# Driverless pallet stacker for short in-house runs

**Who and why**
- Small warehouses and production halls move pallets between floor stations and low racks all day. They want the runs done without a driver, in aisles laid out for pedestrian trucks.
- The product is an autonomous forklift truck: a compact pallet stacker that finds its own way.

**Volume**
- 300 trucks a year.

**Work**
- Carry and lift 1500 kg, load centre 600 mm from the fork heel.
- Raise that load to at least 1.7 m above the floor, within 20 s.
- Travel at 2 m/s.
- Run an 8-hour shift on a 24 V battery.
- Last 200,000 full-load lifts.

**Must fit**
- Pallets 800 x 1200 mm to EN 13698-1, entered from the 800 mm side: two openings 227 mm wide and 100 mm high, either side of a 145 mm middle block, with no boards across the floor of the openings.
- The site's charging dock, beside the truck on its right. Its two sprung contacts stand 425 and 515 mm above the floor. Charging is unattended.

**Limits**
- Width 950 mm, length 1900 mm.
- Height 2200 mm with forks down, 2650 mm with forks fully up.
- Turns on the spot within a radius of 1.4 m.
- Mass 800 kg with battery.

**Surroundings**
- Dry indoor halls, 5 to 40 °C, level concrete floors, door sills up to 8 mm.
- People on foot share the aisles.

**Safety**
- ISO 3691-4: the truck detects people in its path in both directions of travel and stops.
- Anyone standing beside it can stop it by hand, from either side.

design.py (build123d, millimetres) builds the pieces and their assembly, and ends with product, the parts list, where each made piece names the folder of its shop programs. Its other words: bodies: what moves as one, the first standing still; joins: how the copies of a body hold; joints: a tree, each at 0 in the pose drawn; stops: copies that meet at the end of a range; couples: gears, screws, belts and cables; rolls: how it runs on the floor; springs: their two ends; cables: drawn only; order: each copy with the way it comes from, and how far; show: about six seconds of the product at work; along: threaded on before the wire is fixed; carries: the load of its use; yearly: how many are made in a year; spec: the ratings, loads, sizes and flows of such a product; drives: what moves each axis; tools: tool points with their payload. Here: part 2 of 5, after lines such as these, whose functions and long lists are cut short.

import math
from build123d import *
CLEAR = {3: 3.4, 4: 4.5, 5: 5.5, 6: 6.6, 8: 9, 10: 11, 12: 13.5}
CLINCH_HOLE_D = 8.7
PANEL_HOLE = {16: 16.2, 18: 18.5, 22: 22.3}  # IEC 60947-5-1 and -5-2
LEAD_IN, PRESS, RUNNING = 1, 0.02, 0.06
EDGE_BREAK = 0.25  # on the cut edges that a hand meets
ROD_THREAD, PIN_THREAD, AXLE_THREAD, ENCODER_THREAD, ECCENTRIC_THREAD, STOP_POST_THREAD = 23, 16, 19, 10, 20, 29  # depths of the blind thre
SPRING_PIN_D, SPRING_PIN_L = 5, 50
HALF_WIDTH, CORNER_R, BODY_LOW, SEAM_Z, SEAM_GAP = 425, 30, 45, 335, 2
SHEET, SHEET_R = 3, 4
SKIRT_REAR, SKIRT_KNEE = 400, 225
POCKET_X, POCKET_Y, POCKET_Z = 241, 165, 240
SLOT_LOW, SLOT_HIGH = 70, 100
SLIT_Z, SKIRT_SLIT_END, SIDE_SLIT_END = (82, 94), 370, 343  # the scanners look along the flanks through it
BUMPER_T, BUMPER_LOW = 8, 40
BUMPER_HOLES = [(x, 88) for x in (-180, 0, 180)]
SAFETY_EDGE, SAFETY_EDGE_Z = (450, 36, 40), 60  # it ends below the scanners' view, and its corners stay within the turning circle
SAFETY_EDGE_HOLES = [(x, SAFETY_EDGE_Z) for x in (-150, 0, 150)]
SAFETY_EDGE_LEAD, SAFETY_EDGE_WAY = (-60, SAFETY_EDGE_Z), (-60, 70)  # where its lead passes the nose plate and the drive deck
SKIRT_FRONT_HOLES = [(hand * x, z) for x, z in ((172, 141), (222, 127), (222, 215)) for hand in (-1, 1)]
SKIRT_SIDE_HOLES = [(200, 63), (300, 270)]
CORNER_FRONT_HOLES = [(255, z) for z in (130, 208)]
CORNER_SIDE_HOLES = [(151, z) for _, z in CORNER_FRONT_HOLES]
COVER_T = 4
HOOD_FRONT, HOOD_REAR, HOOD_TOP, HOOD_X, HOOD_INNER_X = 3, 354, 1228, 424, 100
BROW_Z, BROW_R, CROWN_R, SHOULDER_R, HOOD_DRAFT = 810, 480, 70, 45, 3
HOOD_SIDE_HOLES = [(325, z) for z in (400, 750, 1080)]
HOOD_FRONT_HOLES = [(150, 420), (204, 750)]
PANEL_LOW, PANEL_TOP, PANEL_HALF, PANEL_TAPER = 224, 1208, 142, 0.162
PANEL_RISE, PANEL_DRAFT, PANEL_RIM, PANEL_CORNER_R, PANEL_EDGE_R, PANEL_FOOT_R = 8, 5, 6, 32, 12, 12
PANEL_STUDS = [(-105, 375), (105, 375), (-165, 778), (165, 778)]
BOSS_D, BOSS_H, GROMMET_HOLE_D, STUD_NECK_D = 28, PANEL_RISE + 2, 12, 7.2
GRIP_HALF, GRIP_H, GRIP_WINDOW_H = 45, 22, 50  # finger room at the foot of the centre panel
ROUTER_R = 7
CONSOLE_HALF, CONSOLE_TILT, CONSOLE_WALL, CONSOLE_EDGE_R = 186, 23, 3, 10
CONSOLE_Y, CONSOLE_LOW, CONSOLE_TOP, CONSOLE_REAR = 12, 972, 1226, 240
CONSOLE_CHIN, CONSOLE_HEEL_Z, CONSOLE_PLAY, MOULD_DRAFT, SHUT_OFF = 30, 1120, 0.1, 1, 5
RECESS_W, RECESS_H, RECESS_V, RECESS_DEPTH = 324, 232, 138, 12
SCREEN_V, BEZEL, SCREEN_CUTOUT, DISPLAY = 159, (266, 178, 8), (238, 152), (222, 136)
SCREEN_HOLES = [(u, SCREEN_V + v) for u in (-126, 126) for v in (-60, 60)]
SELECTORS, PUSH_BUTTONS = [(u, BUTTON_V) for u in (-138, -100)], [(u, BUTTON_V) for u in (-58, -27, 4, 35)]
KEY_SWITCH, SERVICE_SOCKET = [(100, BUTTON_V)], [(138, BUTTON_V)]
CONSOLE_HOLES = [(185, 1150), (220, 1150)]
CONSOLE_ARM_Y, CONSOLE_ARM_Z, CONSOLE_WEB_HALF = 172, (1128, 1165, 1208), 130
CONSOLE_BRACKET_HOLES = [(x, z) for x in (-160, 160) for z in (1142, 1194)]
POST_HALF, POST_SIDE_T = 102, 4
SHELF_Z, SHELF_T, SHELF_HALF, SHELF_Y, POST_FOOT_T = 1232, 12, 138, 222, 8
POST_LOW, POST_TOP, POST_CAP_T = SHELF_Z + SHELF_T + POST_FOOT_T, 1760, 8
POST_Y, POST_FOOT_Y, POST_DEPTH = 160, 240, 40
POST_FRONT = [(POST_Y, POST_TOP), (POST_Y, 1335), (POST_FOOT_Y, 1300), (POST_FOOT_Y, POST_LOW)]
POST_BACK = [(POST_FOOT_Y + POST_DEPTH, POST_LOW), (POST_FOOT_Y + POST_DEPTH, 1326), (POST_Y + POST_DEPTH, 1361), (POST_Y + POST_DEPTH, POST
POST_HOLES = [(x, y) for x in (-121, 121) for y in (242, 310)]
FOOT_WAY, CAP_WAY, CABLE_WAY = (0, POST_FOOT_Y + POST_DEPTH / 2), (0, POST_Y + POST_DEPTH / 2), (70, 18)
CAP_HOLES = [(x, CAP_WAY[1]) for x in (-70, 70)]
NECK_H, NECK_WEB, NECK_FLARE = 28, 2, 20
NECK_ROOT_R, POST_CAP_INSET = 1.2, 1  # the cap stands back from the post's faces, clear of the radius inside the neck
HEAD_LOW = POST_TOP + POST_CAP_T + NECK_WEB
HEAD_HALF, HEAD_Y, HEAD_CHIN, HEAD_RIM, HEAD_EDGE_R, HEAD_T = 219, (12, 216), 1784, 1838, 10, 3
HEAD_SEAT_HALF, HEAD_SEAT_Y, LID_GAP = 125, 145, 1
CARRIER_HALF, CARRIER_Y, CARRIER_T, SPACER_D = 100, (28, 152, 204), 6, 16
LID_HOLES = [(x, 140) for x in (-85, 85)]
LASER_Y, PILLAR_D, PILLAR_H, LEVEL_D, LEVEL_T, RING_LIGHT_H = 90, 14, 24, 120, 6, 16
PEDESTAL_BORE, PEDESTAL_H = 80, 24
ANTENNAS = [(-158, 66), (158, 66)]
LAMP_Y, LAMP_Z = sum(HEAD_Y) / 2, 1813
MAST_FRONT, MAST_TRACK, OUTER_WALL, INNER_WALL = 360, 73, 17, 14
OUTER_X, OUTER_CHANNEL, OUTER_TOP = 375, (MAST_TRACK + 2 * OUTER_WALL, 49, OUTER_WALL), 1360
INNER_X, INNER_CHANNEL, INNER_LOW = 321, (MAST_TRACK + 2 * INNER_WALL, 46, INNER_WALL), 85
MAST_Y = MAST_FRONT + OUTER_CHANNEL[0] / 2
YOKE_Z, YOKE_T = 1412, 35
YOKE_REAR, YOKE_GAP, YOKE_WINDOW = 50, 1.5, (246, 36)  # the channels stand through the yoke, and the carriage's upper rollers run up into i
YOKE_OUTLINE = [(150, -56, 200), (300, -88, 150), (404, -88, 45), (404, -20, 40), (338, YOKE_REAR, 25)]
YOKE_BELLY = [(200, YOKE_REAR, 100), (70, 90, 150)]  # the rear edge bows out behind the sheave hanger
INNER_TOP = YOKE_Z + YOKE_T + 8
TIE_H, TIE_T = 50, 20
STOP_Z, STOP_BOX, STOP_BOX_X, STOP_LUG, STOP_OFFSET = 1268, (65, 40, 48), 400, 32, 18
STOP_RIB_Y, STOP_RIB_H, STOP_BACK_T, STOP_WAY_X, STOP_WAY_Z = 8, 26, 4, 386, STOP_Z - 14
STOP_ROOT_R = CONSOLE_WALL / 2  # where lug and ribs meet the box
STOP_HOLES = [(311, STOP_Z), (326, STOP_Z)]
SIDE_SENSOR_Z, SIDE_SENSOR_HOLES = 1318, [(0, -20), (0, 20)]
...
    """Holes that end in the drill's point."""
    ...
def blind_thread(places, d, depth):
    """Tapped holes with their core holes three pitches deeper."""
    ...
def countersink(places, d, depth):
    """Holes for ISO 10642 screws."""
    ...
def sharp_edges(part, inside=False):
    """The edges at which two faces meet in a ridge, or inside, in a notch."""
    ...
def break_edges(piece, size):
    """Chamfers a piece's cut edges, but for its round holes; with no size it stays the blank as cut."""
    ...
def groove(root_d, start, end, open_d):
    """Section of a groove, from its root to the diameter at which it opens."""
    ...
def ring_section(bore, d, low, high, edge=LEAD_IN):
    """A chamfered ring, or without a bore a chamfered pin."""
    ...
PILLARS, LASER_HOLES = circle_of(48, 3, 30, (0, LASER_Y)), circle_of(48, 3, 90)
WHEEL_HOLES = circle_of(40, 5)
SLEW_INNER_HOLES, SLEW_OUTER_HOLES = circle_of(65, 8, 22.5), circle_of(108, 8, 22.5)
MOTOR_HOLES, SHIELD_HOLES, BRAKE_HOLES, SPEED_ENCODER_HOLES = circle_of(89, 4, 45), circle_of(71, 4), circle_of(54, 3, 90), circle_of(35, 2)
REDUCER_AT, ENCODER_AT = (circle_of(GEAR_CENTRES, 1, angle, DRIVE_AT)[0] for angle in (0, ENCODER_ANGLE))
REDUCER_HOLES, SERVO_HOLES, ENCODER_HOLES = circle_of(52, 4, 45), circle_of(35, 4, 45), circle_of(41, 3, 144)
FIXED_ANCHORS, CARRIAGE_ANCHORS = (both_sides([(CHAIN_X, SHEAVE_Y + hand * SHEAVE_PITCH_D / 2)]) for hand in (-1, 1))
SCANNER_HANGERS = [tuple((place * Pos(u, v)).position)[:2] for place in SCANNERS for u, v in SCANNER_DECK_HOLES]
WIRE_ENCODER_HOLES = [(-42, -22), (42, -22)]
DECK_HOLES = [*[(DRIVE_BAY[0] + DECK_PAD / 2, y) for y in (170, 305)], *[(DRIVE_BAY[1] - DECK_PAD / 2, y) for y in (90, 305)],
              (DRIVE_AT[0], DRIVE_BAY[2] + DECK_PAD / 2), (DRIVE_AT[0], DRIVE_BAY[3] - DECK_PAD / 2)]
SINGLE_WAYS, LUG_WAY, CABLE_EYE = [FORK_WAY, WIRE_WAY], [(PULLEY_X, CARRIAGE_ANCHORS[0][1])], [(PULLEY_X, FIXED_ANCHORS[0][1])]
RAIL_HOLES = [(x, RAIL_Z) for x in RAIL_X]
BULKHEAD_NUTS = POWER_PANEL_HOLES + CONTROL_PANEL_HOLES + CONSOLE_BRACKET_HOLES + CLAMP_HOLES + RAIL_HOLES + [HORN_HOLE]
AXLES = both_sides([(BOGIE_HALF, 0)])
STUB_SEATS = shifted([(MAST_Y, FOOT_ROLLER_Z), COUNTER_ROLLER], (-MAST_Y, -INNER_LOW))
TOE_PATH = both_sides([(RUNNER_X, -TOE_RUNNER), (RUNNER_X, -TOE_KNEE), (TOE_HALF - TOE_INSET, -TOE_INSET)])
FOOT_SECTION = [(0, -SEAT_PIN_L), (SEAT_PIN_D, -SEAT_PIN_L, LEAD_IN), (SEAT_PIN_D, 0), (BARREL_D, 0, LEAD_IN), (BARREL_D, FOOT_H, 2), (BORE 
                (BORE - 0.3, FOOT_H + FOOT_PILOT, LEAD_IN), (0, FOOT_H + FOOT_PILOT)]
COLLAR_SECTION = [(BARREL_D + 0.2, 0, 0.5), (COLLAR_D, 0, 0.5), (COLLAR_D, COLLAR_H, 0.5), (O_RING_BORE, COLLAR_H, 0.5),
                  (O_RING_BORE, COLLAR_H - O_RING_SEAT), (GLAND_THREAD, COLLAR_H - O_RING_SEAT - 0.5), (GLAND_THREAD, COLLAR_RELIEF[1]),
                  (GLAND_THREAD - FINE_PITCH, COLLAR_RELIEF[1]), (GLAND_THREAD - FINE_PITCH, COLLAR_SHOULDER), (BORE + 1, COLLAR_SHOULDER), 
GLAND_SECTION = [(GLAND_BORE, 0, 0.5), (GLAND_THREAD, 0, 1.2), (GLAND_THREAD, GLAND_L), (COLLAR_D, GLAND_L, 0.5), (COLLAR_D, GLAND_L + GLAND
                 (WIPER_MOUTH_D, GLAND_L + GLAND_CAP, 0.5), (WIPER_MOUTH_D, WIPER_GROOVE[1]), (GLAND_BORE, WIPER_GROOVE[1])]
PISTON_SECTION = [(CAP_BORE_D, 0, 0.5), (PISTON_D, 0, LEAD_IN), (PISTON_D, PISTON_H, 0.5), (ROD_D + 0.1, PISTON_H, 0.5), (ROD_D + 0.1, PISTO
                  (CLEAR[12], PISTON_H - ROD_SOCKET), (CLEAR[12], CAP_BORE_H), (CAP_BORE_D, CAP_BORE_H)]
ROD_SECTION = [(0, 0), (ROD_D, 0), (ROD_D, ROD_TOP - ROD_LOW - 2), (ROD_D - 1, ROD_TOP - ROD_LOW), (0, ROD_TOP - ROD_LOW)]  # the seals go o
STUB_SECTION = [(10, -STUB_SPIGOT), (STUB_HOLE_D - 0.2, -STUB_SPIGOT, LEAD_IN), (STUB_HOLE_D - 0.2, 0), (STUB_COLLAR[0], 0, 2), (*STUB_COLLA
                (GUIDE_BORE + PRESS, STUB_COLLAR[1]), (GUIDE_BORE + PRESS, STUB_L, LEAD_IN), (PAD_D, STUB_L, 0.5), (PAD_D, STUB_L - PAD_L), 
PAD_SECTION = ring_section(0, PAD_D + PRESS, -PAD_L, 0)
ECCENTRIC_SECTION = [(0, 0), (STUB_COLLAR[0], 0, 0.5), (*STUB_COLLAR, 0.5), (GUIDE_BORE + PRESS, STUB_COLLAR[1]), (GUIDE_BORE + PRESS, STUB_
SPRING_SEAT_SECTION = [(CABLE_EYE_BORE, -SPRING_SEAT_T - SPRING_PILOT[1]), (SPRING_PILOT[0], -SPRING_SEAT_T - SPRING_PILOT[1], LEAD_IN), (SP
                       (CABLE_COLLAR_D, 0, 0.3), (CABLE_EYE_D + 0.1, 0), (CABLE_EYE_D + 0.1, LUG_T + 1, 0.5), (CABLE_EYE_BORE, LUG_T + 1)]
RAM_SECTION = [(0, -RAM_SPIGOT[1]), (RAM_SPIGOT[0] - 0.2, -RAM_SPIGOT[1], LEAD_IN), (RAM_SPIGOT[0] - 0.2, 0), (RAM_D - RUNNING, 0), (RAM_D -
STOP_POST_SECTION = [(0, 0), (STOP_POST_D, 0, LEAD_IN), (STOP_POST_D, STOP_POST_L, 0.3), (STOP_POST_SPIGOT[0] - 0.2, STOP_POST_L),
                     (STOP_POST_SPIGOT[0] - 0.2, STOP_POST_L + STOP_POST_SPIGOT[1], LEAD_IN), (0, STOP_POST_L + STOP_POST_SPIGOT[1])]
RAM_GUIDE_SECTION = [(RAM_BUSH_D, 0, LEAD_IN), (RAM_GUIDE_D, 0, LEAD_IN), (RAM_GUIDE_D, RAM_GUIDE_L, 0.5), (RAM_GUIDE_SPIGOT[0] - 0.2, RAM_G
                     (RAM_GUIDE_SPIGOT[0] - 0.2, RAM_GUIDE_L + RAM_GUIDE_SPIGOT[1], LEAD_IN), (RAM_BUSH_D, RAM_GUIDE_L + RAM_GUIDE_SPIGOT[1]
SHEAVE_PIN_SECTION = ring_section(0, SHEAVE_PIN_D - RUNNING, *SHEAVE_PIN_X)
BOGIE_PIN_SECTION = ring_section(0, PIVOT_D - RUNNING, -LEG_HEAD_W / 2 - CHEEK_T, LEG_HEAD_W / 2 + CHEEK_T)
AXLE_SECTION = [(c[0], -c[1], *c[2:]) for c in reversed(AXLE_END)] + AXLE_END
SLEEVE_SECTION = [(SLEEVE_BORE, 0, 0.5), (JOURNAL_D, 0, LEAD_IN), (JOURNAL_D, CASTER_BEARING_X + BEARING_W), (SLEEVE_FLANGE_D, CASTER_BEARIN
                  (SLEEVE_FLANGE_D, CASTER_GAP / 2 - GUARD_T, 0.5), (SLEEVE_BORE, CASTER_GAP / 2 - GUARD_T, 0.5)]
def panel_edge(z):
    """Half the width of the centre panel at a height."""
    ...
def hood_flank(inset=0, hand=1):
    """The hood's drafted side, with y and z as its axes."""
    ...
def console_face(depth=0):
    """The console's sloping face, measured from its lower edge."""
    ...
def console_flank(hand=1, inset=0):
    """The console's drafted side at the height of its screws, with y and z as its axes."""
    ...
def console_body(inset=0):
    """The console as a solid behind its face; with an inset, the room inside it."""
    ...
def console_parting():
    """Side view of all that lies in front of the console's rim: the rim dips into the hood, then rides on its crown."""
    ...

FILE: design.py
def console_moulding():
    face = level(-RECESS_DEPTH)
    with BuildPart() as console:
        add(console_body())
        add(console_body(CONSOLE_WALL), mode=Mode.SUBTRACT)
        extrude(console_parting(), HALF_WIDTH, both=True, mode=Mode.INTERSECT)
        extrude(pads(face, *SCREEN_CUTOUT, 3, [(0, SCREEN_V)]), -CONSOLE_WALL, mode=Mode.SUBTRACT)
        drill(face, CLEAR[4], CONSOLE_WALL, SCREEN_HOLES)
        drill(face, PANEL_HOLE[22], CONSOLE_WALL, SELECTORS + KEY_SWITCH + SERVICE_SOCKET)
        drill(face, PANEL_HOLE[16], CONSOLE_WALL, PUSH_BUTTONS)
    return console.part


def console_seats():
    return [place for hand in (-1, 1) for place in seats(console_flank(hand), CONSOLE_HOLES, hand < 0)]


def make_console():
    with BuildPart() as console:
        add(console_moulding())
        for place in console_seats():
            drill(Plane(console_face().location.inverse() * place).offset(1), CLEAR[6], CONSOLE_WALL + 2)
    return console.part


def make_skirt(edge=EDGE_BREAK):
    notch = [(panel_edge(PANEL_LOW) + SEAM_GAP, PANEL_LOW - 2 * SEAM_GAP, PANEL_CORNER_R), (panel_edge(SEAM_Z) + 2 * SEAM_GAP, SEAM_Z)]
    with BuildPart() as skirt:
        extrude(bent(level(BODY_LOW), [(-HALF_WIDTH, SKIRT_REAR), (-HALF_WIDTH, 0), (HALF_WIDTH, 0), (HALF_WIDTH, SKIRT_REAR)], SHEET, CORNER_R - SHEET), SEAM_Z - BODY_LOW)
        pockets = both_sides([(HALF_WIDTH, 0), (HALF_WIDTH, POCKET_Z), (POCKET_X, POCKET_Z, SEAM_GAP), (POCKET_X, SLOT_HIGH, SEAM_GAP)])
        extrude(outline(front(), pockets), -POCKET_Y, mode=Mode.SUBTRACT)
        extrude(outline(front(), both_sides(notch)), -SHEET, mode=Mode.SUBTRACT)
        extrude(outline(side(), [(SKIRT_REAR, SKIRT_KNEE), (SKIRT_REAR, SEAM_Z), (HOOD_REAR, SEAM_Z)]), HALF_WIDTH, both=True, mode=Mode.SUBTRACT)
        extrude(outline(side(), [(MAST_FRONT, BODY_LOW), (SKIRT_REAR, BODY_LOW), (SKIRT_REAR, SLOT_HIGH)]), HALF_WIDTH, both=True, mode=Mode.SUBTRACT)
        extrude(span(side(), POCKET_Y - 10, SKIRT_SLIT_END, *SLIT_Z, 4), HALF_WIDTH, both=True, mode=Mode.SUBTRACT)
        drill(front(), HOOD_HOLE_D, SHEET, SKIRT_FRONT_HOLES)
        drill(side(HALF_WIDTH), HOOD_HOLE_D, 2 * HALF_WIDTH, SKIRT_SIDE_HOLES)
        break_edges(skirt, edge)
    return skirt.part


def make_scanner_cover():
    path = [(POCKET_X + SEAM_GAP, 0), (HALF_WIDTH, 0), (HALF_WIDTH, POCKET_Y - SEAM_GAP)]
    with BuildPart() as cover:
        extrude(bent(level(SLOT_HIGH), path, SHEET, CORNER_R - SHEET), POCKET_Z - SEAM_GAP - SLOT_HIGH)
        drill(front(), HOOD_HOLE_D, SHEET, CORNER_FRONT_HOLES)
        drill(side(HALF_WIDTH), HOOD_HOLE_D, SHEET, CORNER_SIDE_HOLES)
    return cover.part


def make_bumper():
    with BuildPart() as bumper:
        extrude(span(front(), SEAM_GAP - POCKET_X, POCKET_X - SEAM_GAP, BUMPER_LOW, SLOT_HIGH - 1, 4), BUMPER_T)
        countersink(seats(front(-BUMPER_T), BUMPER_HOLES), 6, BUMPER_T)
        countersink(seats(front(), SAFETY_EDGE_HOLES, flip=True), 5, BUMPER_T)
        drill(front(), HOOD_HOLE_D, -BUMPER_T, [SAFETY_EDGE_LEAD])
    return bumper.part


def make_safety_edge():
    width, height, depth = SAFETY_EDGE
    with BuildPart() as strip:
        extrude(pads(front(), width, height, 10, [(0, SAFETY_EDGE_Z)]), depth)
        drill(front(), 5, -10, SAFETY_EDGE_HOLES)
    return strip.part


def stop_seat():
    """The stop box's drafted end, where the button sits."""
    return Plane((-STOP_OFFSET * tan(MOULD_DRAFT), 0, STOP_OFFSET), (0, 1, 0), (cos(MOULD_DRAFT), 0, sin(MOULD_DRAFT)))


def stop_body(inset=0):
    length, depth, height = STOP_BOX
    with BuildPart() as body:
        extrude(span(level(), inset - length, -inset, inset - height / 2, height / 2 - inset, 7 - inset), depth - inset, taper=MOULD_DRAFT)
        fillet(body.edges().group_by(Axis.Z)[-1], 4.5 - inset)
    return body.part


def stop_moulding():
    length = STOP_BOX[0]
    with BuildPart() as box:
        add(stop_body())
        extrude(span(level(), -length - STOP_LUG, -length / 2, -STOP_RIB_Y - 4, STOP_RIB_Y + 4, 3), CONSOLE_WALL)
        for y in (-STOP_RIB_Y, STOP_RIB_Y):  # ribs that take a blow on the button
            loft([span(level(z), -length - reach, 2 - length, y - half, y + half) for z, reach, half in ((CONSOLE_WALL, STOP_LUG - 2, 1.3), (STOP_RIB_H, 2, 0.9))], ruled=True)
        fillet(sharp_edges(box.part, inside=True), STOP_ROOT_R)
        add(stop_body(CONSOLE_WALL), mode=Mode.SUBTRACT)
        drill(level(), CLEAR[5], -CONSOLE_WALL, shifted(STOP_HOLES, (-STOP_BOX_X, -STOP_Z)))
    return box.part


def make_stop_box():
    with BuildPart() as box:
        add(stop_moulding())
        drill(stop_seat().offset(1), PANEL_HOLE[22], CONSOLE_WALL + 2)
    return box.part


def make_stop_box_back():
    length, _, height = STOP_BOX
    half = [(0, height / 2, 7), (-length, height / 2, 7), (-length, STOP_RIB_Y + 4, 2), (-length - STOP_LUG, STOP_RIB_Y + 4, 3)]
    with BuildPart() as back:
        extrude(outline(level(), half + [(u, -v, r) for u, v, r in reversed(half)]), STOP_BACK_T / 2, both=True)
        drill(level(STOP_BACK_T / 2), CLEAR[5], STOP_BACK_T, shifted(STOP_HOLES, (-STOP_BOX_X, -STOP_Z)))
        drill(level(STOP_BACK_T / 2), 12, STOP_BACK_T, [(STOP_WAY_X - STOP_BOX_X, STOP_WAY_Z - STOP_Z)])
    return back.part


# ---------------------------------------------------------------- post and head


def make_post_side(edge=EDGE_BREAK):
    radii = (SHEET_R + SHEET, SHEET_R)
    corners = [c for path in (POST_FRONT, POST_BACK) for c in (path[0], (*path[1], radii[0]), (*path[2], radii[1]), path[3])]
    with BuildPart() as plate:
        extrude(outline(side(), corners), POST_SIDE_T / 2, both=True)
        break_edges(plate, edge)
    return plate.part


def make_post_front():
    with BuildPart() as skin:
        extrude(bent(side(), POST_FRONT, SHEET, SHEET_R), POST_HALF - POST_SIDE_T, both=True)
    return skin.part


def make_post_back():
    with BuildPart() as skin:
        extrude(bent(side(), POST_BACK, SHEET, SHEET_R), POST_HALF - POST_SIDE_T, both=True)
    return skin.part


def make_post_foot():
    with BuildPart() as foot:
        extrude(span(level(), -SHELF_HALF, SHELF_HALF, SHELF_Y, MAST_FRONT - TIE_T - 12, 8), POST_FOOT_T)
        extrude(pads(level(), *CABLE_WAY, ROUTER_R, [FOOT_WAY]), POST_FOOT_T, mode=Mode.SUBTRACT)
        drill(level(POST_FOOT_T), CLEAR[10], POST_FOOT_T, POST_HOLES)
    return foot.part


def make_post_cap():
    with BuildPart() as cap:
        extrude(pads(level(), 2 * (POST_HALF - POST_CAP_INSET), POST_DEPTH - 2 * POST_CAP_INSET, 0, [CAP_WAY]), POST_CAP_T)
        extrude(pads(level(), *CABLE_WAY, ROUTER_R, [CAP_WAY]), POST_CAP_T, mode=Mode.SUBTRACT)
        drill(level(POST_CAP_T), 8, POST_CAP_T, CAP_HOLES)
    return cap.part


def neck_corings():
    """The two pockets that keep the flared ends as thin as the rest."""
    root = POST_HALF + 3
    with BuildPart() as pockets:
        for hand in (-1, 1):
            loft([pads(level(z), reach, POST_DEPTH + grow, 0.6, [(hand * (root + slope + reach / 2), CAP_WAY[1])])
                  for z, reach, grow, slope in ((0, NECK_FLARE - 7, 2, 0), (-NECK_H / 2, 1.5, 0.5, 0.25))], ruled=True)
    return pockets.part


def neck_socket(w, d):
    """The drafted room for the post, rounded in its corners and under the web."""
    grow = 2 * NECK_H * tan(MOULD_DRAFT)
    with BuildPart() as room:
        extrude(pads(level(-NECK_WEB - NECK_H), w + grow, d + grow, 0, [CAP_WAY]), NECK_H, taper=MOULD_DRAFT)
        fillet(room.edges() - room.edges().group_by(Axis.Z)[0], NECK_ROOT_R)
    return room.part


def make_neck():
    w, d = 2 * POST_HALF + 0.6, POST_DEPTH + 0.6
    flare = [(-NECK_H, 2.5), (-NECK_H / 2, 7), (-NECK_WEB, NECK_FLARE)]
    with BuildPart() as neck:
        loft([pads(level(z), w + 2 * out, d + 4.5 + 0.15 * out, 2 + out / 8, [CAP_WAY]) for z, out in flare])
        extrude(neck.faces().sort_by(Axis.Z)[-1], NECK_WEB)
        add(neck_socket(w, d), mode=Mode.SUBTRACT)
        add(neck_corings(), mode=Mode.SUBTRACT)
        extrude(pads(level(), *CABLE_WAY, ROUTER_R, [CAP_WAY]), -NECK_WEB, mode=Mode.SUBTRACT)
        drill(level(), PANEL_HOLE[SPACER_D], NECK_WEB, CAP_HOLES)
    return neck.part


def head_body(inset=0, past=0):
    """The head as a solid: drafted walls, and a floor that falls toward the post."""
    r, top = HEAD_EDGE_R, HEAD_RIM + 60

    def section(z):
        back = r + (HEAD_RIM - z) * tan(HOOD_DRAFT)
        return span(level(z), back - HEAD_HALF, HEAD_HALF - back, HEAD_Y[0] + back, HEAD_Y[1] - back)

    with BuildPart() as body:
        extrude(section(top), HEAD_LOW + r - top, taper=HOOD_DRAFT)
        rise = HEAD_CHIN - HEAD_LOW
        for hand in (-1, 1):
            split(bisect_by=Plane((hand * HEAD_SEAT_HALF, 0, HEAD_LOW + r), z_dir=(-hand * rise, 0, HEAD_HALF - r - HEAD_SEAT_HALF)))
        split(bisect_by=Plane((0, HEAD_SEAT_Y, HEAD_LOW + r), z_dir=(0, rise - 3, HEAD_SEAT_Y - HEAD_Y[0] - r)))
        offset(amount=r - inset, kind=Kind.ARC)
        split(bisect_by=level(HEAD_RIM - LID_GAP + past), keep=Keep.BOTTOM)
    return body.part


def lamp_seat(hand, depth=0):
    origin = (hand * (HEAD_HALF - (HEAD_RIM - LAMP_Z) * tan(HOOD_DRAFT)), LAMP_Y, LAMP_Z)
    return Plane(origin, (0, 1, 0), (hand * cos(HOOD_DRAFT), 0, -sin(HOOD_DRAFT))).offset(-depth)


def make_head_shell():
    with BuildPart() as shell:
        add(head_body())
        add(head_body(HEAD_T, 5), mode=Mode.SUBTRACT)
        extrude(pads(level(HEAD_LOW), *CABLE_WAY, ROUTER_R, [CAP_WAY]), HEAD_T, mode=Mode.SUBTRACT)
        drill(level(HEAD_LOW), PANEL_HOLE[SPACER_D], -HEAD_T, CAP_HOLES)
        for hand in (-1, 1):
            drill(lamp_seat(hand, -1), PANEL_HOLE[22], HEAD_T + 2)
    return shell.part


def make_head_carrier():
    nose, toe, web = CARRIER_Y
    floor = HEAD_LOW + HEAD_T
    with BuildPart() as carrier:
        extrude(bent(side(), [(toe, floor), (web, floor), (web, HEAD_RIM), (nose, HEAD_RIM)], CARRIER_T, CARRIER_T), CARRIER_HALF, both=True)
        extrude(span(level(floor), -CABLE_WAY[0] / 2, CABLE_WAY[0] / 2, toe - 10, CAP_WAY[1] + CABLE_WAY[1] / 2, ROUTER_R), CARRIER_T, mode=Mode.SUBTRACT)
        drill(level(floor), CLEAR[8], -CARRIER_T, CAP_HOLES)
        drill(level(HEAD_RIM), ACCESS_D, CARRIER_T, CAP_HOLES + [(0, LASER_Y)])
        drill(level(HEAD_RIM), 6, CARRIER_T, LID_HOLES + PILLARS)
    return carrier.part


def make_head_lid():
    with BuildPart() as lid:
        extrude(span(level(), -HEAD_HALF, HEAD_HALF, *HEAD_Y, HEAD_EDGE_R), SHEET)
        drill(level(SHEET), CLEAR[6], SHEET, LID_HOLES + PILLARS)
        drill(level(SHEET), PANEL_HOLE[16], SHEET, ANTENNAS + [(0, LASER_Y)])
    return lid.part


def make_laser_pedestal():
    with BuildPart() as pedestal:
        revolve(half_section(ring_section(PEDESTAL_BORE, LEVEL_D, 0, PEDESTAL_H)))
        drill(level(PEDESTAL_H), CLEAR[6], PEDESTAL_H, shifted(PILLARS, (0, -LASER_Y)))
    return pedestal.part


def make_laser_pillar():
    with BuildPart() as pillar:
        extrude(discs(level(), PILLAR_D), PILLAR_H)
        Hole(CLEAR[6] / 2)
    return pillar.part


def make_levelling_plate():
    with BuildPart() as plate:
        extrude(discs(level(), LEVEL_D), LEVEL_T)
        Hole(PANEL_HOLE[16] / 2)
        countersink(seats(level(LEVEL_T), shifted(PILLARS, (0, -LASER_Y))), 6, LEVEL_T)
        drill(level(LEVEL_T), 5, LEVEL_T, LASER_HOLES)
    return plate.part


# ---------------------------------------------------------------- mast and forks


def channel(depth, flange, wall):
    """A mast section with its back on x = 0, open toward -x."""
    half = [(0, depth / 2), (-flange, depth / 2), (-flange, depth / 2 - wall), (-wall, depth / 2 - wall)]  # without the rolling radii
    return outline(level(), half + [(x, -y) for x, y in reversed(half)])


def make_outer_channel(edge=EDGE_BREAK):
    with BuildPart() as upright:
        extrude(channel(*OUTER_CHANNEL), OUTER_TOP - LEG_TOP)
        drill(side(), 5, OUTER_CHANNEL[2], shifted(SIDE_SENSOR_HOLES, (0, SIDE_SENSOR_Z - LEG_TOP)))
        break_edges(upright, edge)
    return upright.part


def make_right_inner_channel(edge=EDGE_BREAK):
    with BuildPart() as upright:
        extrude(channel(*INNER_CHANNEL), INNER_TOP - INNER_LOW)
        blind_hole(seats(side(), STUB_SEATS), STUB_HOLE_D, STUB_SEAT_DEPTH)
        drill(side(), CLEAR[10], INNER_WALL, STUB_SEATS)
        drill(front(MAST_TRACK / 2), 8, INNER_WALL, shifted(LOWER_TIE_HOLES, (-INNER_X, 0)))
        break_edges(upright, edge)
    return upright.part


def make_left_inner_channel(edge=EDGE_BREAK):
    with BuildPart() as upright:
        mirror(make_right_inner_channel(edge), Plane.XZ)
    return upright.part


def make_mast_tie():
    with BuildPart() as tie:
        extrude(span(front(), -OUTER_X, OUTER_X, 0, TIE_H), TIE_T)
        drill(front(-TIE_T), 5, TIE_T, both_sides(shifted(STOP_HOLES, (0, -SHELF_Z))))
    return tie.part


def roller_bracket_blank(edge=0):
    root, rear, top = MAST_FRONT + OUTER_CHANNEL[0], TOP_ROLLER[0] + TOP_BRACKET_RIM, TOP_ROLLER[1] + TOP_BRACKET_RIM
    corners = [(root, TOP_BRACKET_LOW), (root + BAR_T, TOP_BRACKET_LOW), (rear, OUTER_TOP - TIE_H, 100), (rear, top, 30), (root, top, 30)]
    with BuildPart() as bracket:
        extrude(outline(side(), corners), BAR_T / 2, both=True)
        drill(side(BAR_T / 2), ECCENTRIC_SPIGOT[0], BAR_T, shifted(ECCENTRIC_AT, TOP_ROLLER))
        break_edges(bracket, edge)
    return bracket.part


def make_roller_bracket():
    seam = (BEVEL_Y, (TOP_BRACKET_LOW + OUTER_TOP) / 2)
    with BuildPart() as bracket:
        add(roller_bracket_blank(EDGE_BREAK))
        for hand in (-1, 1):
            for depth in (0, WELD_BEVEL + BEVEL_END_R / 2):
                with BuildSketch(side(hand * (BAR_T / 2 - depth))), Locations(seam):
                    SlotCenterToCenter(OUTER_TOP - TOP_BRACKET_LOW, 2 * (BEVEL_END_R + WELD_BEVEL - depth), rotation=90)
            loft(ruled=True, mode=Mode.SUBTRACT)
    return bracket.part


def make_roller_eccentric():
    spigot = Pos(*ECCENTRIC_AT[0])
    with BuildPart() as eccentric:
        revolve(half_section(ECCENTRIC_SECTION))
        extrude(pads(level(), GUIDE_D, ECCENTRIC_FLATS), STUB_L, mode=Mode.INTERSECT)
        extrude(discs(Plane(spigot), ECCENTRIC_SPIGOT[0] - 0.2), -ECCENTRIC_SPIGOT[1])
        chamfer(eccentric.edges().sort_by(Axis.Z)[0], LEAD_IN)
        blind_thread(seats(level(STUB_L)), 8, PIN_THREAD)
        blind_thread(raised([spigot], -ECCENTRIC_SPIGOT[1], flip=True), 12, ECCENTRIC_THREAD)
    return eccentric.part


def make_yoke(edge=EDGE_BREAK):
    tips, nose, (window_x, window_y) = INNER_X - INNER_CHANNEL[1] - YOKE_GAP, -INNER_CHANNEL[0] / 2 - YOKE_GAP, YOKE_WINDOW
    notch = [(INNER_X, YOKE_REAR), (INNER_X, nose), (tips, nose), (tips, -window_y), (window_x, -window_y, 5), (window_x, window_y, 5), (tips, window_y), (tips, YOKE_REAR)]
    with BuildPart() as yoke:
        extrude(outline(level(), both_sides(YOKE_OUTLINE + notch + YOKE_BELLY)), YOKE_T)
        drill(level(YOKE_T), SEAT_HOLE_D, YOKE_T, shifted(CYLINDERS, (0, -MAST_Y)))
        break_edges(yoke, edge)
    return yoke.part


def make_tine():
    half, neck = FORK_W / 2, FORK_L - TOE_L
    flat = half - TINE_T - TINE_R - 3
    with BuildPart() as tine:
        extrude(bent(front(), [(half, FORK_LOW), (half, FORK_TOP), (-half, FORK_TOP), (-half, FORK_LOW)], TINE_T, TINE_R), -neck)
        extrude(outline(side(), [(neck - TINE_TAPER, FORK_LOW), (neck, FORK_LOW), (neck, TOE_LOW)]), half, both=True, mode=Mode.SUBTRACT)
        nose = [(flat, neck), (flat, neck + TINE_T), (half, neck + TINE_T, 2), (TOE_HALF, FORK_L, TOE_R)]
        extrude(outline(level(FORK_TOP), both_sides(nose)), -TINE_T)
        with BuildSketch(side()):  # for the slot welds
            with Locations(*TINE_SLOTS):
                SlotOverall(*TINE_SLOT)
        extrude(amount=half, both=True, mode=Mode.SUBTRACT)
    return tine.part


def make_tine_strip():
    with BuildPart() as strip:
        extrude(pads(level(), STRIP_T, STRIP_H), STRIP_Y[1] - STRIP_Y[0])
    return strip.part


def make_fork_toe():
    with BuildPart() as toe:
        extrude(bent(level(TOE_LOW), TOE_PATH, TINE_T, TINE_R), TOE_H)
        drill(front(-TOE_INSET), PANEL_HOLE[18], -TINE_T, [(0, TIP_SENSOR_Z)])
    return toe.part


def make_lower_tie(edge=EDGE_BREAK):
    with BuildPart() as tie:
        extrude(span(front(), -INNER_X, INNER_X, 0, LOWER_TIE_H, 3), LOWER_TIE_T)
        drill(front(-LOWER_TIE_T), CLEAR[8], LOWER_TIE_T, both_sides(LOWER_TIE_HOLES))
        break_edges(tie, edge)
    return tie.part


def make_sheave_hanger():
    half, drop = HANGER_W / 2, YOKE_Z - SHEAVE_Z
    with BuildPart() as hanger:
        extrude(outline(side(), both_sides([(half, -HANGER_END, 12), (half, drop)])), BAR_T / 2, both=True)
        drill(side(BAR_T / 2), SHEAVE_PIN_D, BAR_T)
        drill(front(-half), SPRING_PIN_D, HANGER_W)
    return hanger.part


def make_sheave_pin():
    with BuildPart() as pin:
        revolve(half_section(SHEAVE_PIN_SECTION))
        blind_thread(seats(level(SHEAVE_PIN_X[1])) + seats(level(SHEAVE_PIN_X[0]), flip=True), 8, PIN_THREAD)
        drill(side(SHEAVE_PIN_D / 2), SPRING_PIN_D, SHEAVE_PIN_D)
    return pin.part


def make_chain_sheave():
    with BuildPart() as sheave:
        revolve(half_section(ring_section(SHEAVE_BUSH_D, SHEAVE_D, 0, SHEAVE_W)))
        revolve(groove(*SHEAVE_GROOVE, SHEAVE_D), mode=Mode.SUBTRACT)
    return sheave.part


def make_cable_pulley():
    with BuildPart() as pulley:
        revolve(half_section(ring_section(PULLEY_BORE, SHEAVE_D, 0, PULLEY_W)))
        revolve(groove(*PULLEY_GROOVE, SHEAVE_D), mode=Mode.SUBTRACT)
    return pulley.part


def make_spring_seat():
    with BuildPart() as seat:  # it leads the fork cable through the anchor lug
        revolve(half_section(SPRING_SEAT_SECTION))
    return seat.part


def make_roller_stub():
    with BuildPart() as stub:
        revolve(half_section(STUB_SECTION))
    return stub.part


def make_thrust_pad():
    with BuildPart() as pad:
        revolve(half_section(PAD_SECTION))
    return pad.part


def heel_profile():
    """The L of a heel bar, from its back corner out along the tine and up the apron."""
    top, face = FORK_TOP - TINE_T, HEEL_Y - APRON_T
    relief = [(face - HEEL_R, top, HEEL_R), (face, HEEL_RELIEF_Z)]
    return [(CARRIAGE_Y, FORK_LOW, 15), (BAR_TAPER_Y, FORK_LOW), (BAR_END, BAR_END_Z), (BAR_END, top), *relief, (face, CARRIAGE_TOP)]


def make_outer_heel_bar(edge=EDGE_BREAK):
    ear_y, ear_z = MAST_Y + ROLLER_EAR, CARRIAGE_ROLLER_Z[1] + ROLLER_EAR
    bracket = [(ear_y, CARRIAGE_TOP, 6), (ear_y, ear_z, 30), (CARRIAGE_NOSE, ear_z, 30),
               (CARRIAGE_NOSE, BRACKET_LOW, 15), (BRACKET_REAR, BRACKET_LOW, 15), (BRACKET_REAR, CARRIAGE_LOW, 4), (CARRIAGE_Y, CARRIAGE_LOW, 4)]
    with BuildPart() as bar:
        extrude(outline(side(), heel_profile() + bracket), BAR_T / 2, both=True)
        drill(side(BAR_T / 2), STUB_HOLE_D, BAR_T, [(MAST_Y, z) for z in CARRIAGE_ROLLER_Z])
        break_edges(bar, edge)
    return bar.part

def make_inner_heel_bar(edge=EDGE_BREAK):
    with BuildPart() as bar:
        extrude(outline(side(), [*heel_profile(), (CARRIAGE_Y, CARRIAGE_TOP)]), BAR_T / 2, both=True)
        for z in CROSS_Z:
            extrude(span(side(), CARRIAGE_Y, CARRIAGE_Y + BAR_T, z, z + CROSS_H + 0.5), BAR_T, both=True, mode=Mode.SUBTRACT)
        break_edges(bar, edge)
    return bar.part


def make_carriage_plate():
    with BuildPart() as plate:
        extrude(span(front(), -CROSS_HALF, CROSS_HALF, 0, CROSS_H), -BAR_T)
        drill(front(), ACCESS_D, BAR_T, both_sides([(PULLEY_X, CROSS_H / 2)]))
    return plate.part


def make_carriage_lug():
    with BuildPart() as lug:
        extrude(outline(level(), both_sides([(CARRIAGE_LUG_HALF, CARRIAGE_LUG_Y, 8), (CARRIAGE_LUG_HALF, CARRIAGE_Y)])), LUG_T)
        drill(level(LUG_T), CLEAR[12], LUG_T, CARRIAGE_ANCHORS)
        drill(level(LUG_T), 12, LUG_T, LUG_WAY)
        drill(level(LUG_T), 6, LUG_T, [WIRE_AT])
    return lug.part


def make_fork_conduit():
    inside = CONDUIT - 2 * CONDUIT_WALL
    with BuildPart() as conduit:
        extrude(pads(level(), CONDUIT, CONDUIT, 2 * CONDUIT_WALL) - pads(level(), inside, inside, CONDUIT_WALL), CONDUIT_Y[1] - CONDUIT_Y[0])
    return conduit.part


def make_fork_apron(edge=EDGE_BREAK):
    with BuildPart() as apron:
        extrude(outline(front(), both_sides([(FORK_X + FORK_W / 2, FORK_TOP), (FORK_X + FORK_W / 2, CARRIAGE_TOP, 12)])), APRON_T)
        drill(front(), 18, -APRON_T, [(0, LOAD_SENSOR_Z)])
        break_edges(apron, edge)
    return apron.part


# ---------------------------------------------------------------- lift cylinders


def make_cylinder_foot():
    port = side(-PORT_FACE)
    with BuildPart() as foot:
        revolve(half_section(FOOT_SECTION))
        drill(level(FOOT_H + FOOT_PILOT), OILWAY_D, PISTON_LOW - PORT_Z)
        for d, depth in ((PORT_SPOT_D, BARREL_D), (PORT_D, -PORT_DEPTH), (PORT_D - FINE_PITCH, -PORT_FACE - OILWAY_D)):
            drill(port, d, depth, [(0, PORT_Z - FOOT_LOW)])
    return foot.part


def make_cylinder_barrel():
    with BuildPart() as barrel:  # cold-drawn tube, EN 10305-1
        extrude(discs(level(), BARREL_D), BARREL_TOP - BARREL_LOW)
        Hole(BORE / 2)
    return barrel.part


def make_cylinder_collar():
    with BuildPart() as collar:
        revolve(half_section(COLLAR_SECTION))
        revolve(groove(*COLLAR_RELIEF, BORE), mode=Mode.SUBTRACT)
        drill(front(), 6, COLLAR_D, [(0, BLEED_Z)])
    return collar.part


def make_cylinder_gland():
    with BuildPart() as gland:
        revolve(half_section(GLAND_SECTION))
        revolve(groove(*GLAND_RELIEF, COLLAR_D), mode=Mode.SUBTRACT)
        for housing in (GUIDE_GROOVE, SEAL_GROOVE, WIPER_GROOVE):
            revolve(groove(*housing, ROD_D), mode=Mode.SUBTRACT)
        blind_hole(seats(level(GLAND_L + GLAND_CAP), SPANNER_HOLES), SPANNER_D, SPANNER_D)
    return gland.part


def make_piston():
    with BuildPart() as piston:
        revolve(half_section(PISTON_SECTION))
    return piston.part


def make_piston_rod():
    with BuildPart() as rod:
        revolve(half_section(ROD_SECTION))
        blind_thread(seats(level(ROD_TOP - ROD_LOW)) + seats(level(), flip=True), 12, ROD_THREAD)
    return rod.part


def make_stop_tube():
    with BuildPart() as tube:
        extrude(discs(level(), STOP_TUBE_D), STOP_TUBE_L)
        Hole(STOP_TUBE_D / 2 - STOP_TUBE_WALL)
    return tube.part


def make_cylinder_stay():
    back, (across, along) = MAST_FRONT - CYLINDERS[0][1], STAY_PLAY
    with BuildPart() as stay:
        extrude(outline(level(), both_sides([(STAY_W / 2, back), (STAY_W / 2, STAY_W / 2 + along, 25)])), STAY_T)
        with BuildSketch():
            SlotOverall(BARREL_D + 2 * along, BARREL_D + 2 * across, rotation=90)
        extrude(amount=STAY_T, mode=Mode.SUBTRACT)
    return stay.part


def make_oil_pipe():
    with BuildPart() as pipe:
        with BuildLine() as path:
            FilletPolyline((0, 0), (PIPE_RUN / 2, 0), (PIPE_RUN / 2, PIPE_STEP), (PIPE_RUN, PIPE_STEP), radius=PIPE_R)
        sweep(discs(side(), PIPE_D) - discs(side(), PIPE_D - 2 * PIPE_WALL), path.line)
    return pipe.part


# ---------------------------------------------------------------- chassis


def make_base_beam():
    with BuildPart() as beam:
        extrude(pads(level(), 2 * BEAM_HALF, BEAM_W), BEAM_H)
        blind_thread(seats(level(BEAM_H), shifted(WIRE_ENCODER_HOLES, (WIRE_AT[0], WIRE_AT[1] - BEAM_Y))), 5, ENCODER_THREAD)
    return beam.part


def leg_blank():
    """A leg and the foot of its mast upright are one plate, so that no seam lies at the leg's root."""
    def flank(hand):
        x, head = FORK_X + hand * LEG_W / 2, FORK_X + hand * LEG_HEAD_W / 2
        return [(x, LEG_ROOT_Y, LEG_ROOT_R), (x, BAR_END), (head, CHEEK_FRONT - 4), (head, LEG_END)]

    foot = [(BEAM_HALF, LEG_ROOT_Y), (BEAM_HALF, MAST_FRONT), (OUTER_X, MAST_FRONT), (OUTER_X, MAST_FOOT_Y), (INNER_X, MAST_FOOT_Y), (INNER_X - LEG_ROOT_R, LEG_ROOT_Y, LEG_ROOT_R)]
    with BuildPart() as blank:
        extrude(outline(level(), foot + flank(1) + flank(-1)[::-1]), LEG_H / 2, both=True)
    return blank.part


def make_load_leg(edge=EDGE_BREAK):
    with BuildPart() as leg:
        add(leg_blank())
        drill(level(LEG_H / 2), SEAT_HOLE_D, LEG_H, CYLINDERS[1:])
        break_edges(leg, edge)
    return leg.part


def make_leg_cheek():
    low, top, root = LEG_LOW - ROLLER_D / 2, LEG_TOP - ROLLER_D / 2, CHEEK_FRONT - BOGIE_Y
    half = SPRING_PIN_L / 2
    corners = [(root, low), (-2 * half, low), (-half, -half), (CHEEK_NOSE, -half, 20), (CHEEK_NOSE, half, 20), (-half, half), (-2 * half, top), (root, top)]
    with BuildPart() as cheek:
        extrude(outline(side(), corners), CHEEK_T / 2, both=True)
        drill(side(CHEEK_T / 2), PIVOT_D, CHEEK_T)
        drill(level(half), SPRING_PIN_D, SPRING_PIN_L)
    return cheek.part


def make_bulkhead(edge=EDGE_BREAK):
    flank = [(HOOD_X - COVER_T / cos(HOOD_DRAFT) - (HOOD_REAR - y) * tan(HOOD_DRAFT), y) for y in (BULKHEAD_FLANGE_Y, MAST_FRONT)]
    low, high = BULKHEAD_FLANGE_Z
    plate = [(FRAME_X, LEG_LOW, 10), (FRAME_X, SEAM_Z), (BULKHEAD_HALF, SEAM_Z), (BULKHEAD_HALF, SHELF_Z, 40)]
    with BuildPart() as wall:
        extrude(outline(front(MAST_FRONT), both_sides(plate)), BULKHEAD_T)
        extrude(bent(level(low), both_sides(flank), BULKHEAD_T, BULKHEAD_R), high - low)
        face = front(WALL_Y)
        drill(face, CLINCH_HOLE_D, BULKHEAD_T, BULKHEAD_NUTS)
        drill(face, CLEAR[10], BULKHEAD_T, shifted(PACK_HOLES, PACK_AT))
        drill(face, TEE_HOLE_D, BULKHEAD_T, [TEE_AT])
        drill(face, 18, BULKHEAD_T, [HEIGHT_SWITCH_AT])
        drill(face, 20, BULKHEAD_T, TWIN_WAYS)
        drill(face, 12, BULKHEAD_T, SINGLE_WAYS)
        for hand in (-1, 1):
            drill(hood_flank(COVER_T - 1, hand), CLINCH_HOLE_D, hand * (BULKHEAD_T + 2), HOOD_SIDE_HOLES)
        break_edges(wall, edge)
    return wall.part


def make_spine():
    with BuildPart() as spine:
        extrude(pads(level(), SPINE_T, SPINE_DEPTH), ANCHOR_Z - SPINE_LOW)
    return spine.part


def make_anchor_lug():
    with BuildPart() as lug:
        extrude(outline(level(), both_sides([(LUG_HALF, MAST_FRONT), (LUG_HALF, MAST_FRONT + SPINE_DEPTH, 8)])), LUG_T)
        drill(level(LUG_T), CLEAR[12], LUG_T, FIXED_ANCHORS)
        drill(level(LUG_T), CABLE_EYE_D, LUG_T, CABLE_EYE)
    return lug.part


def make_post_shelf():
    with BuildPart() as shelf:
        extrude(outline(level(), both_sides([(SHELF_HALF, SHELF_Y, 8), (SHELF_HALF, MAST_FRONT - TIE_T)])), SHELF_T)
        extrude(pads(level(), *CABLE_WAY, ROUTER_R, [FOOT_WAY]), SHELF_T, mode=Mode.SUBTRACT)
        drill(level(SHELF_T), 10, SHELF_T, POST_HOLES)
    return shelf.part


def drive_deck_outline():
    left, right, nose, rear = (wall + inward * DECK_GAP for wall, inward in zip(DRIVE_BAY, (1, -1, 1, -1)))
    return outline(level(), [(left, nose, CORNER_R), (right, nose, 10), (right, rear, 10), (left, rear, 10)])


def make_deck_pad():
    with BuildPart() as pad:
        extrude(pads(level(), DECK_PAD, DECK_PAD), -DECK_PAD_T)
        drill(level(), 10, DECK_PAD_T)
    return pad.part


def make_drive_deck(edge=EDGE_BREAK):
    top = level(DECK_T)
    with BuildPart() as deck:
        extrude(drive_deck_outline(), DECK_T)
        drill(level(), SLEW_D, -SLEW_RECESS, [DRIVE_AT])
        drill(top, MOTOR_PILOT_D, DECK_T, [DRIVE_AT])
        drill(top, REDUCER_PILOT_D, DECK_T, [REDUCER_AT, ENCODER_AT])
        drill(top, CLEAR[8], DECK_T, shifted(SLEW_OUTER_HOLES, DRIVE_AT))
        drill(top, 8, DECK_T, shifted(MOTOR_HOLES, DRIVE_AT))
        drill(top, 6, DECK_T, shifted(REDUCER_HOLES, REDUCER_AT) + shifted(ENCODER_HOLES, ENCODER_AT) + FRAME_HOLES)
        drill(top, CLEAR[6], DECK_T, TOOLING_HOLES)
        drill(top, DECK_HOLE_D, DECK_T, DECK_HOLES)
        countersink(seats(top, SCANNER_HANGERS[:2]), 6, DECK_T)
        drill(top, ACCESS_D, DECK_T, both_sides([SCANNER_WAY])[1:] + [SAFETY_EDGE_WAY])
        break_edges(deck, edge)
    return deck.part


def make_battery_deck():
    top = level(DECK_T)
    with BuildPart() as deck:
        extrude(outline(level(), [(RIB_X, SHEET), (FRAME_X, SHEET, CORNER_R), (FRAME_X, WALL_Y), (RIB_X, WALL_Y)]), DECK_T)
        countersink(seats(top, SCANNER_HANGERS[2:]), 6, DECK_T)  # the battery slides out over them
        drill(top, ACCESS_D, DECK_T, [SCANNER_WAY])
        drill(top, RAM_GUIDE_SPIGOT[0], DECK_T, [CASTER_AT])
        drill(top, STOP_POST_SPIGOT[0], DECK_T, shifted(CASTER_STOPS, CASTER_AT))
        drill(top, 8, DECK_T, shifted(BATTERY_STOP_HOLES, (BATTERY_X, BATTERY_Y)))
    return deck.part


def make_nose_plate(edge=EDGE_BREAK):
    ear = POCKET_X + COVER_LAP
    with BuildPart() as plate:
        extrude(outline(front(), both_sides([(POCKET_X, BODY_LOW), (POCKET_X, SLOT_HIGH), (ear, SLOT_HIGH), (ear, DECK_LOW)])), -NOSE_T)
        extrude(span(front(), -GRIP_HALF, GRIP_HALF, PANEL_LOW, PANEL_LOW + GRIP_WINDOW_H, 10), -NOSE_T, mode=Mode.SUBTRACT)
        drill(front(), 6, NOSE_T, BUMPER_HOLES + SKIRT_FRONT_HOLES + both_sides(CORNER_FRONT_HOLES))
        drill(front(), HOOD_HOLE_D, NOSE_T, [SAFETY_EDGE_LEAD])
        break_edges(plate, edge)
    return plate.part


def make_side_plate():
    ear = POCKET_Y - COVER_LAP
    with BuildPart() as plate:
        extrude(outline(side(), [(POCKET_Y, BODY_LOW), (WALL_Y, BODY_LOW), (WALL_Y, DECK_LOW), (ear, DECK_LOW), (ear, SLOT_HIGH), (POCKET_Y, SLOT_HIGH)]), SIDE_T / 2, both=True)
        extrude(span(side(), POCKET_Y - 10, SIDE_SLIT_END, *SLIT_Z, 4), SIDE_T, both=True, mode=Mode.SUBTRACT)
        drill(side(SIDE_T / 2), 6, SIDE_T, SKIRT_SIDE_HOLES + CORNER_SIDE_HOLES)
        drill(side(SIDE_T / 2), WHEEL_ACCESS_D, SIDE_T, [(DRIVE_AT[1], WHEEL_D / 2 + WHEEL_HOLES[0][0])])  # for the key to the wheel bolts
    return plate.part


def make_centre_rib(edge=EDGE_BREAK):
    with BuildPart() as rib:
        extrude(span(side(), SHEET + NOSE_T, WALL_Y, BODY_LOW, DECK_LOW), RIB_T / 2, both=True)
        break_edges(rib, edge)
    return rib.part


def make_caster_guide():
    with BuildPart() as guide:
        revolve(half_section(RAM_GUIDE_SECTION))
    return guide.part


def make_corner_guard():
    corners = [(POCKET_X, 0), (FRAME_X, 0, CORNER_R), (FRAME_X, POCKET_Y), *GUARD_BACK]
    with BuildPart() as guard:
        extrude(outline(level(), corners), (SLOT_LOW - BODY_LOW) / 2, both=True)
    return guard.part


def make_battery_stop():
    half, bar = BATTERY[0] / 2 + BATTERY_PLAY, STOP_BAR
    with BuildPart() as stop:
        extrude(span(level(), -half - bar, half + bar, -STOP_FRONT_BAR - BATTERY_PLAY, 5 * bar, 4), NOSE_T)
        extrude(span(level(), -half, half, -BATTERY_PLAY, 5 * bar), NOSE_T, mode=Mode.SUBTRACT)
        drill(level(NOSE_T), CLEAR[8], NOSE_T, BATTERY_STOP_HOLES)
    return stop.part


def make_battery_clamp():
    with BuildPart() as clamp:
        extrude(bent(side(), [(-CLAMP_REACH, -CLAMP_LIP), (-CLAMP_REACH, 0), (0, 0), (0, CLAMP_H)], SHEET, SHEET_R), CLAMP_W / 2, both=True)
        drill(front(-SHEET), HOOD_HOLE_D, SHEET, [(0, CLAMP_HOLE_Z)])
    return clamp.part


def make_contact_post():
    nose, foot, top = -CHARGE_BLOCK[0] / 2, SEAM_Z - CHARGE_AT[1], CHARGE_BLOCK[1] / 2
    with BuildPart() as post:
        extrude(outline(level(), [(nose, foot), (CHARGE_POST_BACK, foot), (CHARGE_POST_BACK, top, CHARGE_R), (nose, top, CHARGE_R)]), -CHARGE_POST_T)
        drill(level(), 6, CHARGE_POST_T, CHARGE_HOLES)
        for _, v in CONTACTS:  # open toward the nose, so that no lug or lead lies on steel
            extrude(span(level(), 2 * nose, CONTACT_WAY_D / 2, v - CONTACT_WAY_D / 2, v + CONTACT_WAY_D / 2, 15), -CHARGE_POST_T, mode=Mode.SUBTRACT)
    return post.part


def make_contact_block():
    width, height, depth = CHARGE_BLOCK
    with BuildPart() as block:
        extrude(pads(level(), width, height, CHARGE_R), depth)
        extrude(pads(level(depth), *CONTACT_POCKET, CONTACT_R, CONTACTS), -CONTACT_SINK, mode=Mode.SUBTRACT)
        drill(level(depth), CLEAR[8], depth, CONTACTS)
        drill(level(depth), CLEAR[6], depth, CHARGE_HOLES)
        drill(level(depth), CLEAR[12], depth - CHARGE_SCREW_SEAT, CHARGE_HOLES)
    return block.part


def make_charging_contact():
    with BuildPart() as contact:
        extrude(pads(level(), *CONTACT[:2], CONTACT_R), CONTACT[2])
        countersink(seats(level(CONTACT[2])), 8, CONTACT[2])
    return contact.part


def make_scanner_bracket():
    back = SCANNER_BACK + FRAME_T
    with BuildPart() as bracket:
        extrude(bent(side(), [(back, SCANNER_BRACKET_LOW), (back, DECK_LOW), (SCANNER_BRACKET_NOSE, DECK_LOW)], FRAME_T, FRAME_R), SCANNER_BRACKET_W / 2, both=True)
        drill(front(SCANNER_BACK), CLEAR[5], FRAME_T, SCANNER_HOLES)
        drill(level(DECK_LOW), CLINCH_HOLE_D, FRAME_T, SCANNER_DECK_HOLES)
    return bracket.part


def make_cover_frame():
    face = HOOD_FRONT + COVER_T
    knee = SEAM_Z + FRAME_BAR
    with BuildPart() as frame:
        extrude(bent(side(), [(face, FRAME_TOP), (face, SEAM_Z), (face + FRAME_FOOT, SEAM_Z)], FRAME_T, FRAME_R), HALF_WIDTH, both=True)
        rim = [(panel_edge(knee), SEAM_Z), (panel_edge(knee), knee), (panel_edge(FRAME_TOP), FRAME_TOP, 10)]
        extrude(outline(front(), both_sides(rim)), -2 * FRAME_FOOT, mode=Mode.INTERSECT)
        extrude(outline(front(face), both_sides([(panel_edge(z) - FRAME_BAR, z, 20) for z in (knee + 15, FRAME_TOP - FRAME_BAR)])), -FRAME_T, mode=Mode.SUBTRACT)
        drill(front(face), CLINCH_HOLE_D, FRAME_T, both_sides(HOOD_FRONT_HOLES))
        drill(front(face), GROMMET_HOLE_D, FRAME_T, PANEL_STUDS)
        drill(level(SEAM_Z), HOOD_HOLE_D, -FRAME_T, FRAME_HOLES)
    return frame.part


def make_console_bracket():
    inset, (low, tip, root) = CONSOLE_WALL + CONSOLE_PLAY, CONSOLE_ARM_Z
    arm = [(console_flank(1, inset).from_local_coords((y, 0)).X, y) for y in (CONSOLE_ARM_Y, WALL_Y)]
    with BuildPart() as bracket:
        extrude(bent(level(low), both_sides(arm), FRAME_T, FRAME_R), root - low)
        extrude(outline(side(), [(0, tip), (CONSOLE_REAR, tip), (WALL_Y - 35, root), (0, root)]), HALF_WIDTH, both=True, mode=Mode.SUBTRACT)
        extrude(span(front(WALL_Y), -CONSOLE_WEB_HALF, CONSOLE_WEB_HALF, tip, root + 20, 10), FRAME_T, mode=Mode.SUBTRACT)
        for hand in (-1, 1):
            drill(console_flank(hand, inset - 1), CLINCH_HOLE_D, hand * (FRAME_T + 2), CONSOLE_HOLES)
        drill(front(WALL_Y), CLEAR[6], -FRAME_T, CONSOLE_BRACKET_HOLES)
    return bracket.part


def make_loom_rail():
    with BuildPart() as rail:
        extrude(pads(level(), *RAIL, 4, [(0, RAIL_Z)]), SHEET)
        drill(level(SHEET), CLEAR[6], SHEET, RAIL_HOLES)
        extrude(pads(level(), *TIE_SLOT, 1.5, [(k * TIE_PITCH, RAIL_Z) for k in range(-4, 5)]), SHEET, mode=Mode.SUBTRACT)
    return rail.part


def module_holes(name):
    """Two screws, across the corners of a unit's base."""
    width, height, _ = MODULES[name][1]
    return [(hand * (width / 2 - 10), hand * (height / 2 - MODULE_EAR / 2)) for hand in (-1, 1)]


def panel_screws(names):
    return [point for name in names for point in shifted(module_holes(name), MODULES[name][0])]


def make_power_panel():
    with BuildPart() as panel:
        extrude(span(level(), *POWER_PANEL, 8), PANEL_T)
        drill(level(PANEL_T), CLEAR[6], PANEL_T, POWER_PANEL_HOLES)
        drill(level(PANEL_T), 5, PANEL_T, panel_screws(POWER_UNITS))
    return panel.part


def make_control_panel():
    with BuildPart() as panel:
        extrude(span(level(), *CONTROL_PANEL, 8), PANEL_T)
        drill(level(PANEL_T), CLEAR[6], PANEL_T, CONTROL_PANEL_HOLES)
        drill(level(PANEL_T), 5, PANEL_T, panel_screws(CONTROL_UNITS))
        drill(level(PANEL_T), 3, PANEL_T, shifted(BOARD_HOLES, BOARD_AT))
    return panel.part


def make_io_board():
    with BuildPart() as board:
        extrude(pads(level(), *BOARD[:2]), BOARD[2])
        drill(level(), BOARD_HOLE_D, -BOARD[2], BOARD_HOLES)
    return board.part


# ---------------------------------------------------------------- running gear and steering


def make_bogie_plate():
    with BuildPart() as plate:
        with BuildSketch():
            SlotCenterToCenter(2 * BOGIE_HALF, BOGIE_H)
        extrude(amount=BOGIE_T)
        Hole(PIVOT_BUSH_D / 2)
        drill(level(), AXLE_SEAT_D, -AXLE_RECESS, AXLES)
        countersink(seats(level(BOGIE_T), AXLES), 10, BOGIE_T)
    return plate.part


def make_bogie_pin():
    with BuildPart() as pin:
        revolve(half_section(BOGIE_PIN_SECTION))
        drill(front(-PIVOT_D / 2), SPRING_PIN_D, PIVOT_D, [(0, CHEEK_X)])
    return pin.part


def make_roller_axle():
    with BuildPart() as axle:
        revolve(half_section(AXLE_SECTION))
        blind_thread(seats(level(AXLE_HALF)) + seats(level(-AXLE_HALF), flip=True), 10, AXLE_THREAD)
    return axle.part


def make_caster_carrier():
    thickness = CASTER_CARRIER[2]
    with BuildPart() as carrier:
        extrude(pads(level(), *CASTER_CARRIER[:2], 12), thickness)
        Hole(RAM_SPIGOT[0] / 2)
        drill(level(thickness), 10, thickness, CASTER_HOLES)
        drill(level(thickness), STOP_POST_D + 2, thickness, CASTER_STOPS)
    return carrier.part


def make_caster_ram():
    with BuildPart() as ram:
        revolve(half_section(RAM_SECTION))
    return ram.part


def make_stop_post():
    with BuildPart() as post:
        revolve(half_section(STOP_POST_SECTION))
        blind_thread(seats(level(), flip=True), 10, STOP_POST_THREAD)
    return post.part


def coil_spring(spring):
    with BuildPart() as coils:
        extrude(discs(level(), spring["outer"]), spring["fitted_length"])
        Hole(spring["outer"] / 2 - spring["wire"])
    return coils.part


def make_caster_spring():
    return coil_spring(CASTER_SPRING)


def make_cable_spring():
    return coil_spring(CABLE_SPRING)


def make_caster_shim():
    with BuildPart() as shim:
        extrude(pads(level(), *CASTER_PLATE[:2], 12), SHIM_T)
        drill(level(SHIM_T), CLEAR[10], SHIM_T, CASTER_HOLES)
    return shim.part


def make_caster_sleeve():
    with BuildPart() as sleeve:
        revolve(half_section(SLEEVE_SECTION))
    return sleeve.part


def make_thread_guard():
    with BuildPart() as guard:
        extrude(discs(level(), GUARD_D), GUARD_T)
        Hole(SLEEVE_BORE / 2)
    return guard.part

def make_ring_gear():
    with BuildPart() as gear:
        extrude(gear_outline(level(), RING_TEETH), GEAR_W)
        Hole(SLEW_BORE / 2)
        chamfer([e for e in gear.edges().filter_by(GeomType.CIRCLE) if e.is_closed], LEAD_IN)
        drill(level(GEAR_W), CLEAR[8], GEAR_W, SLEW_INNER_HOLES)
    return gear.part
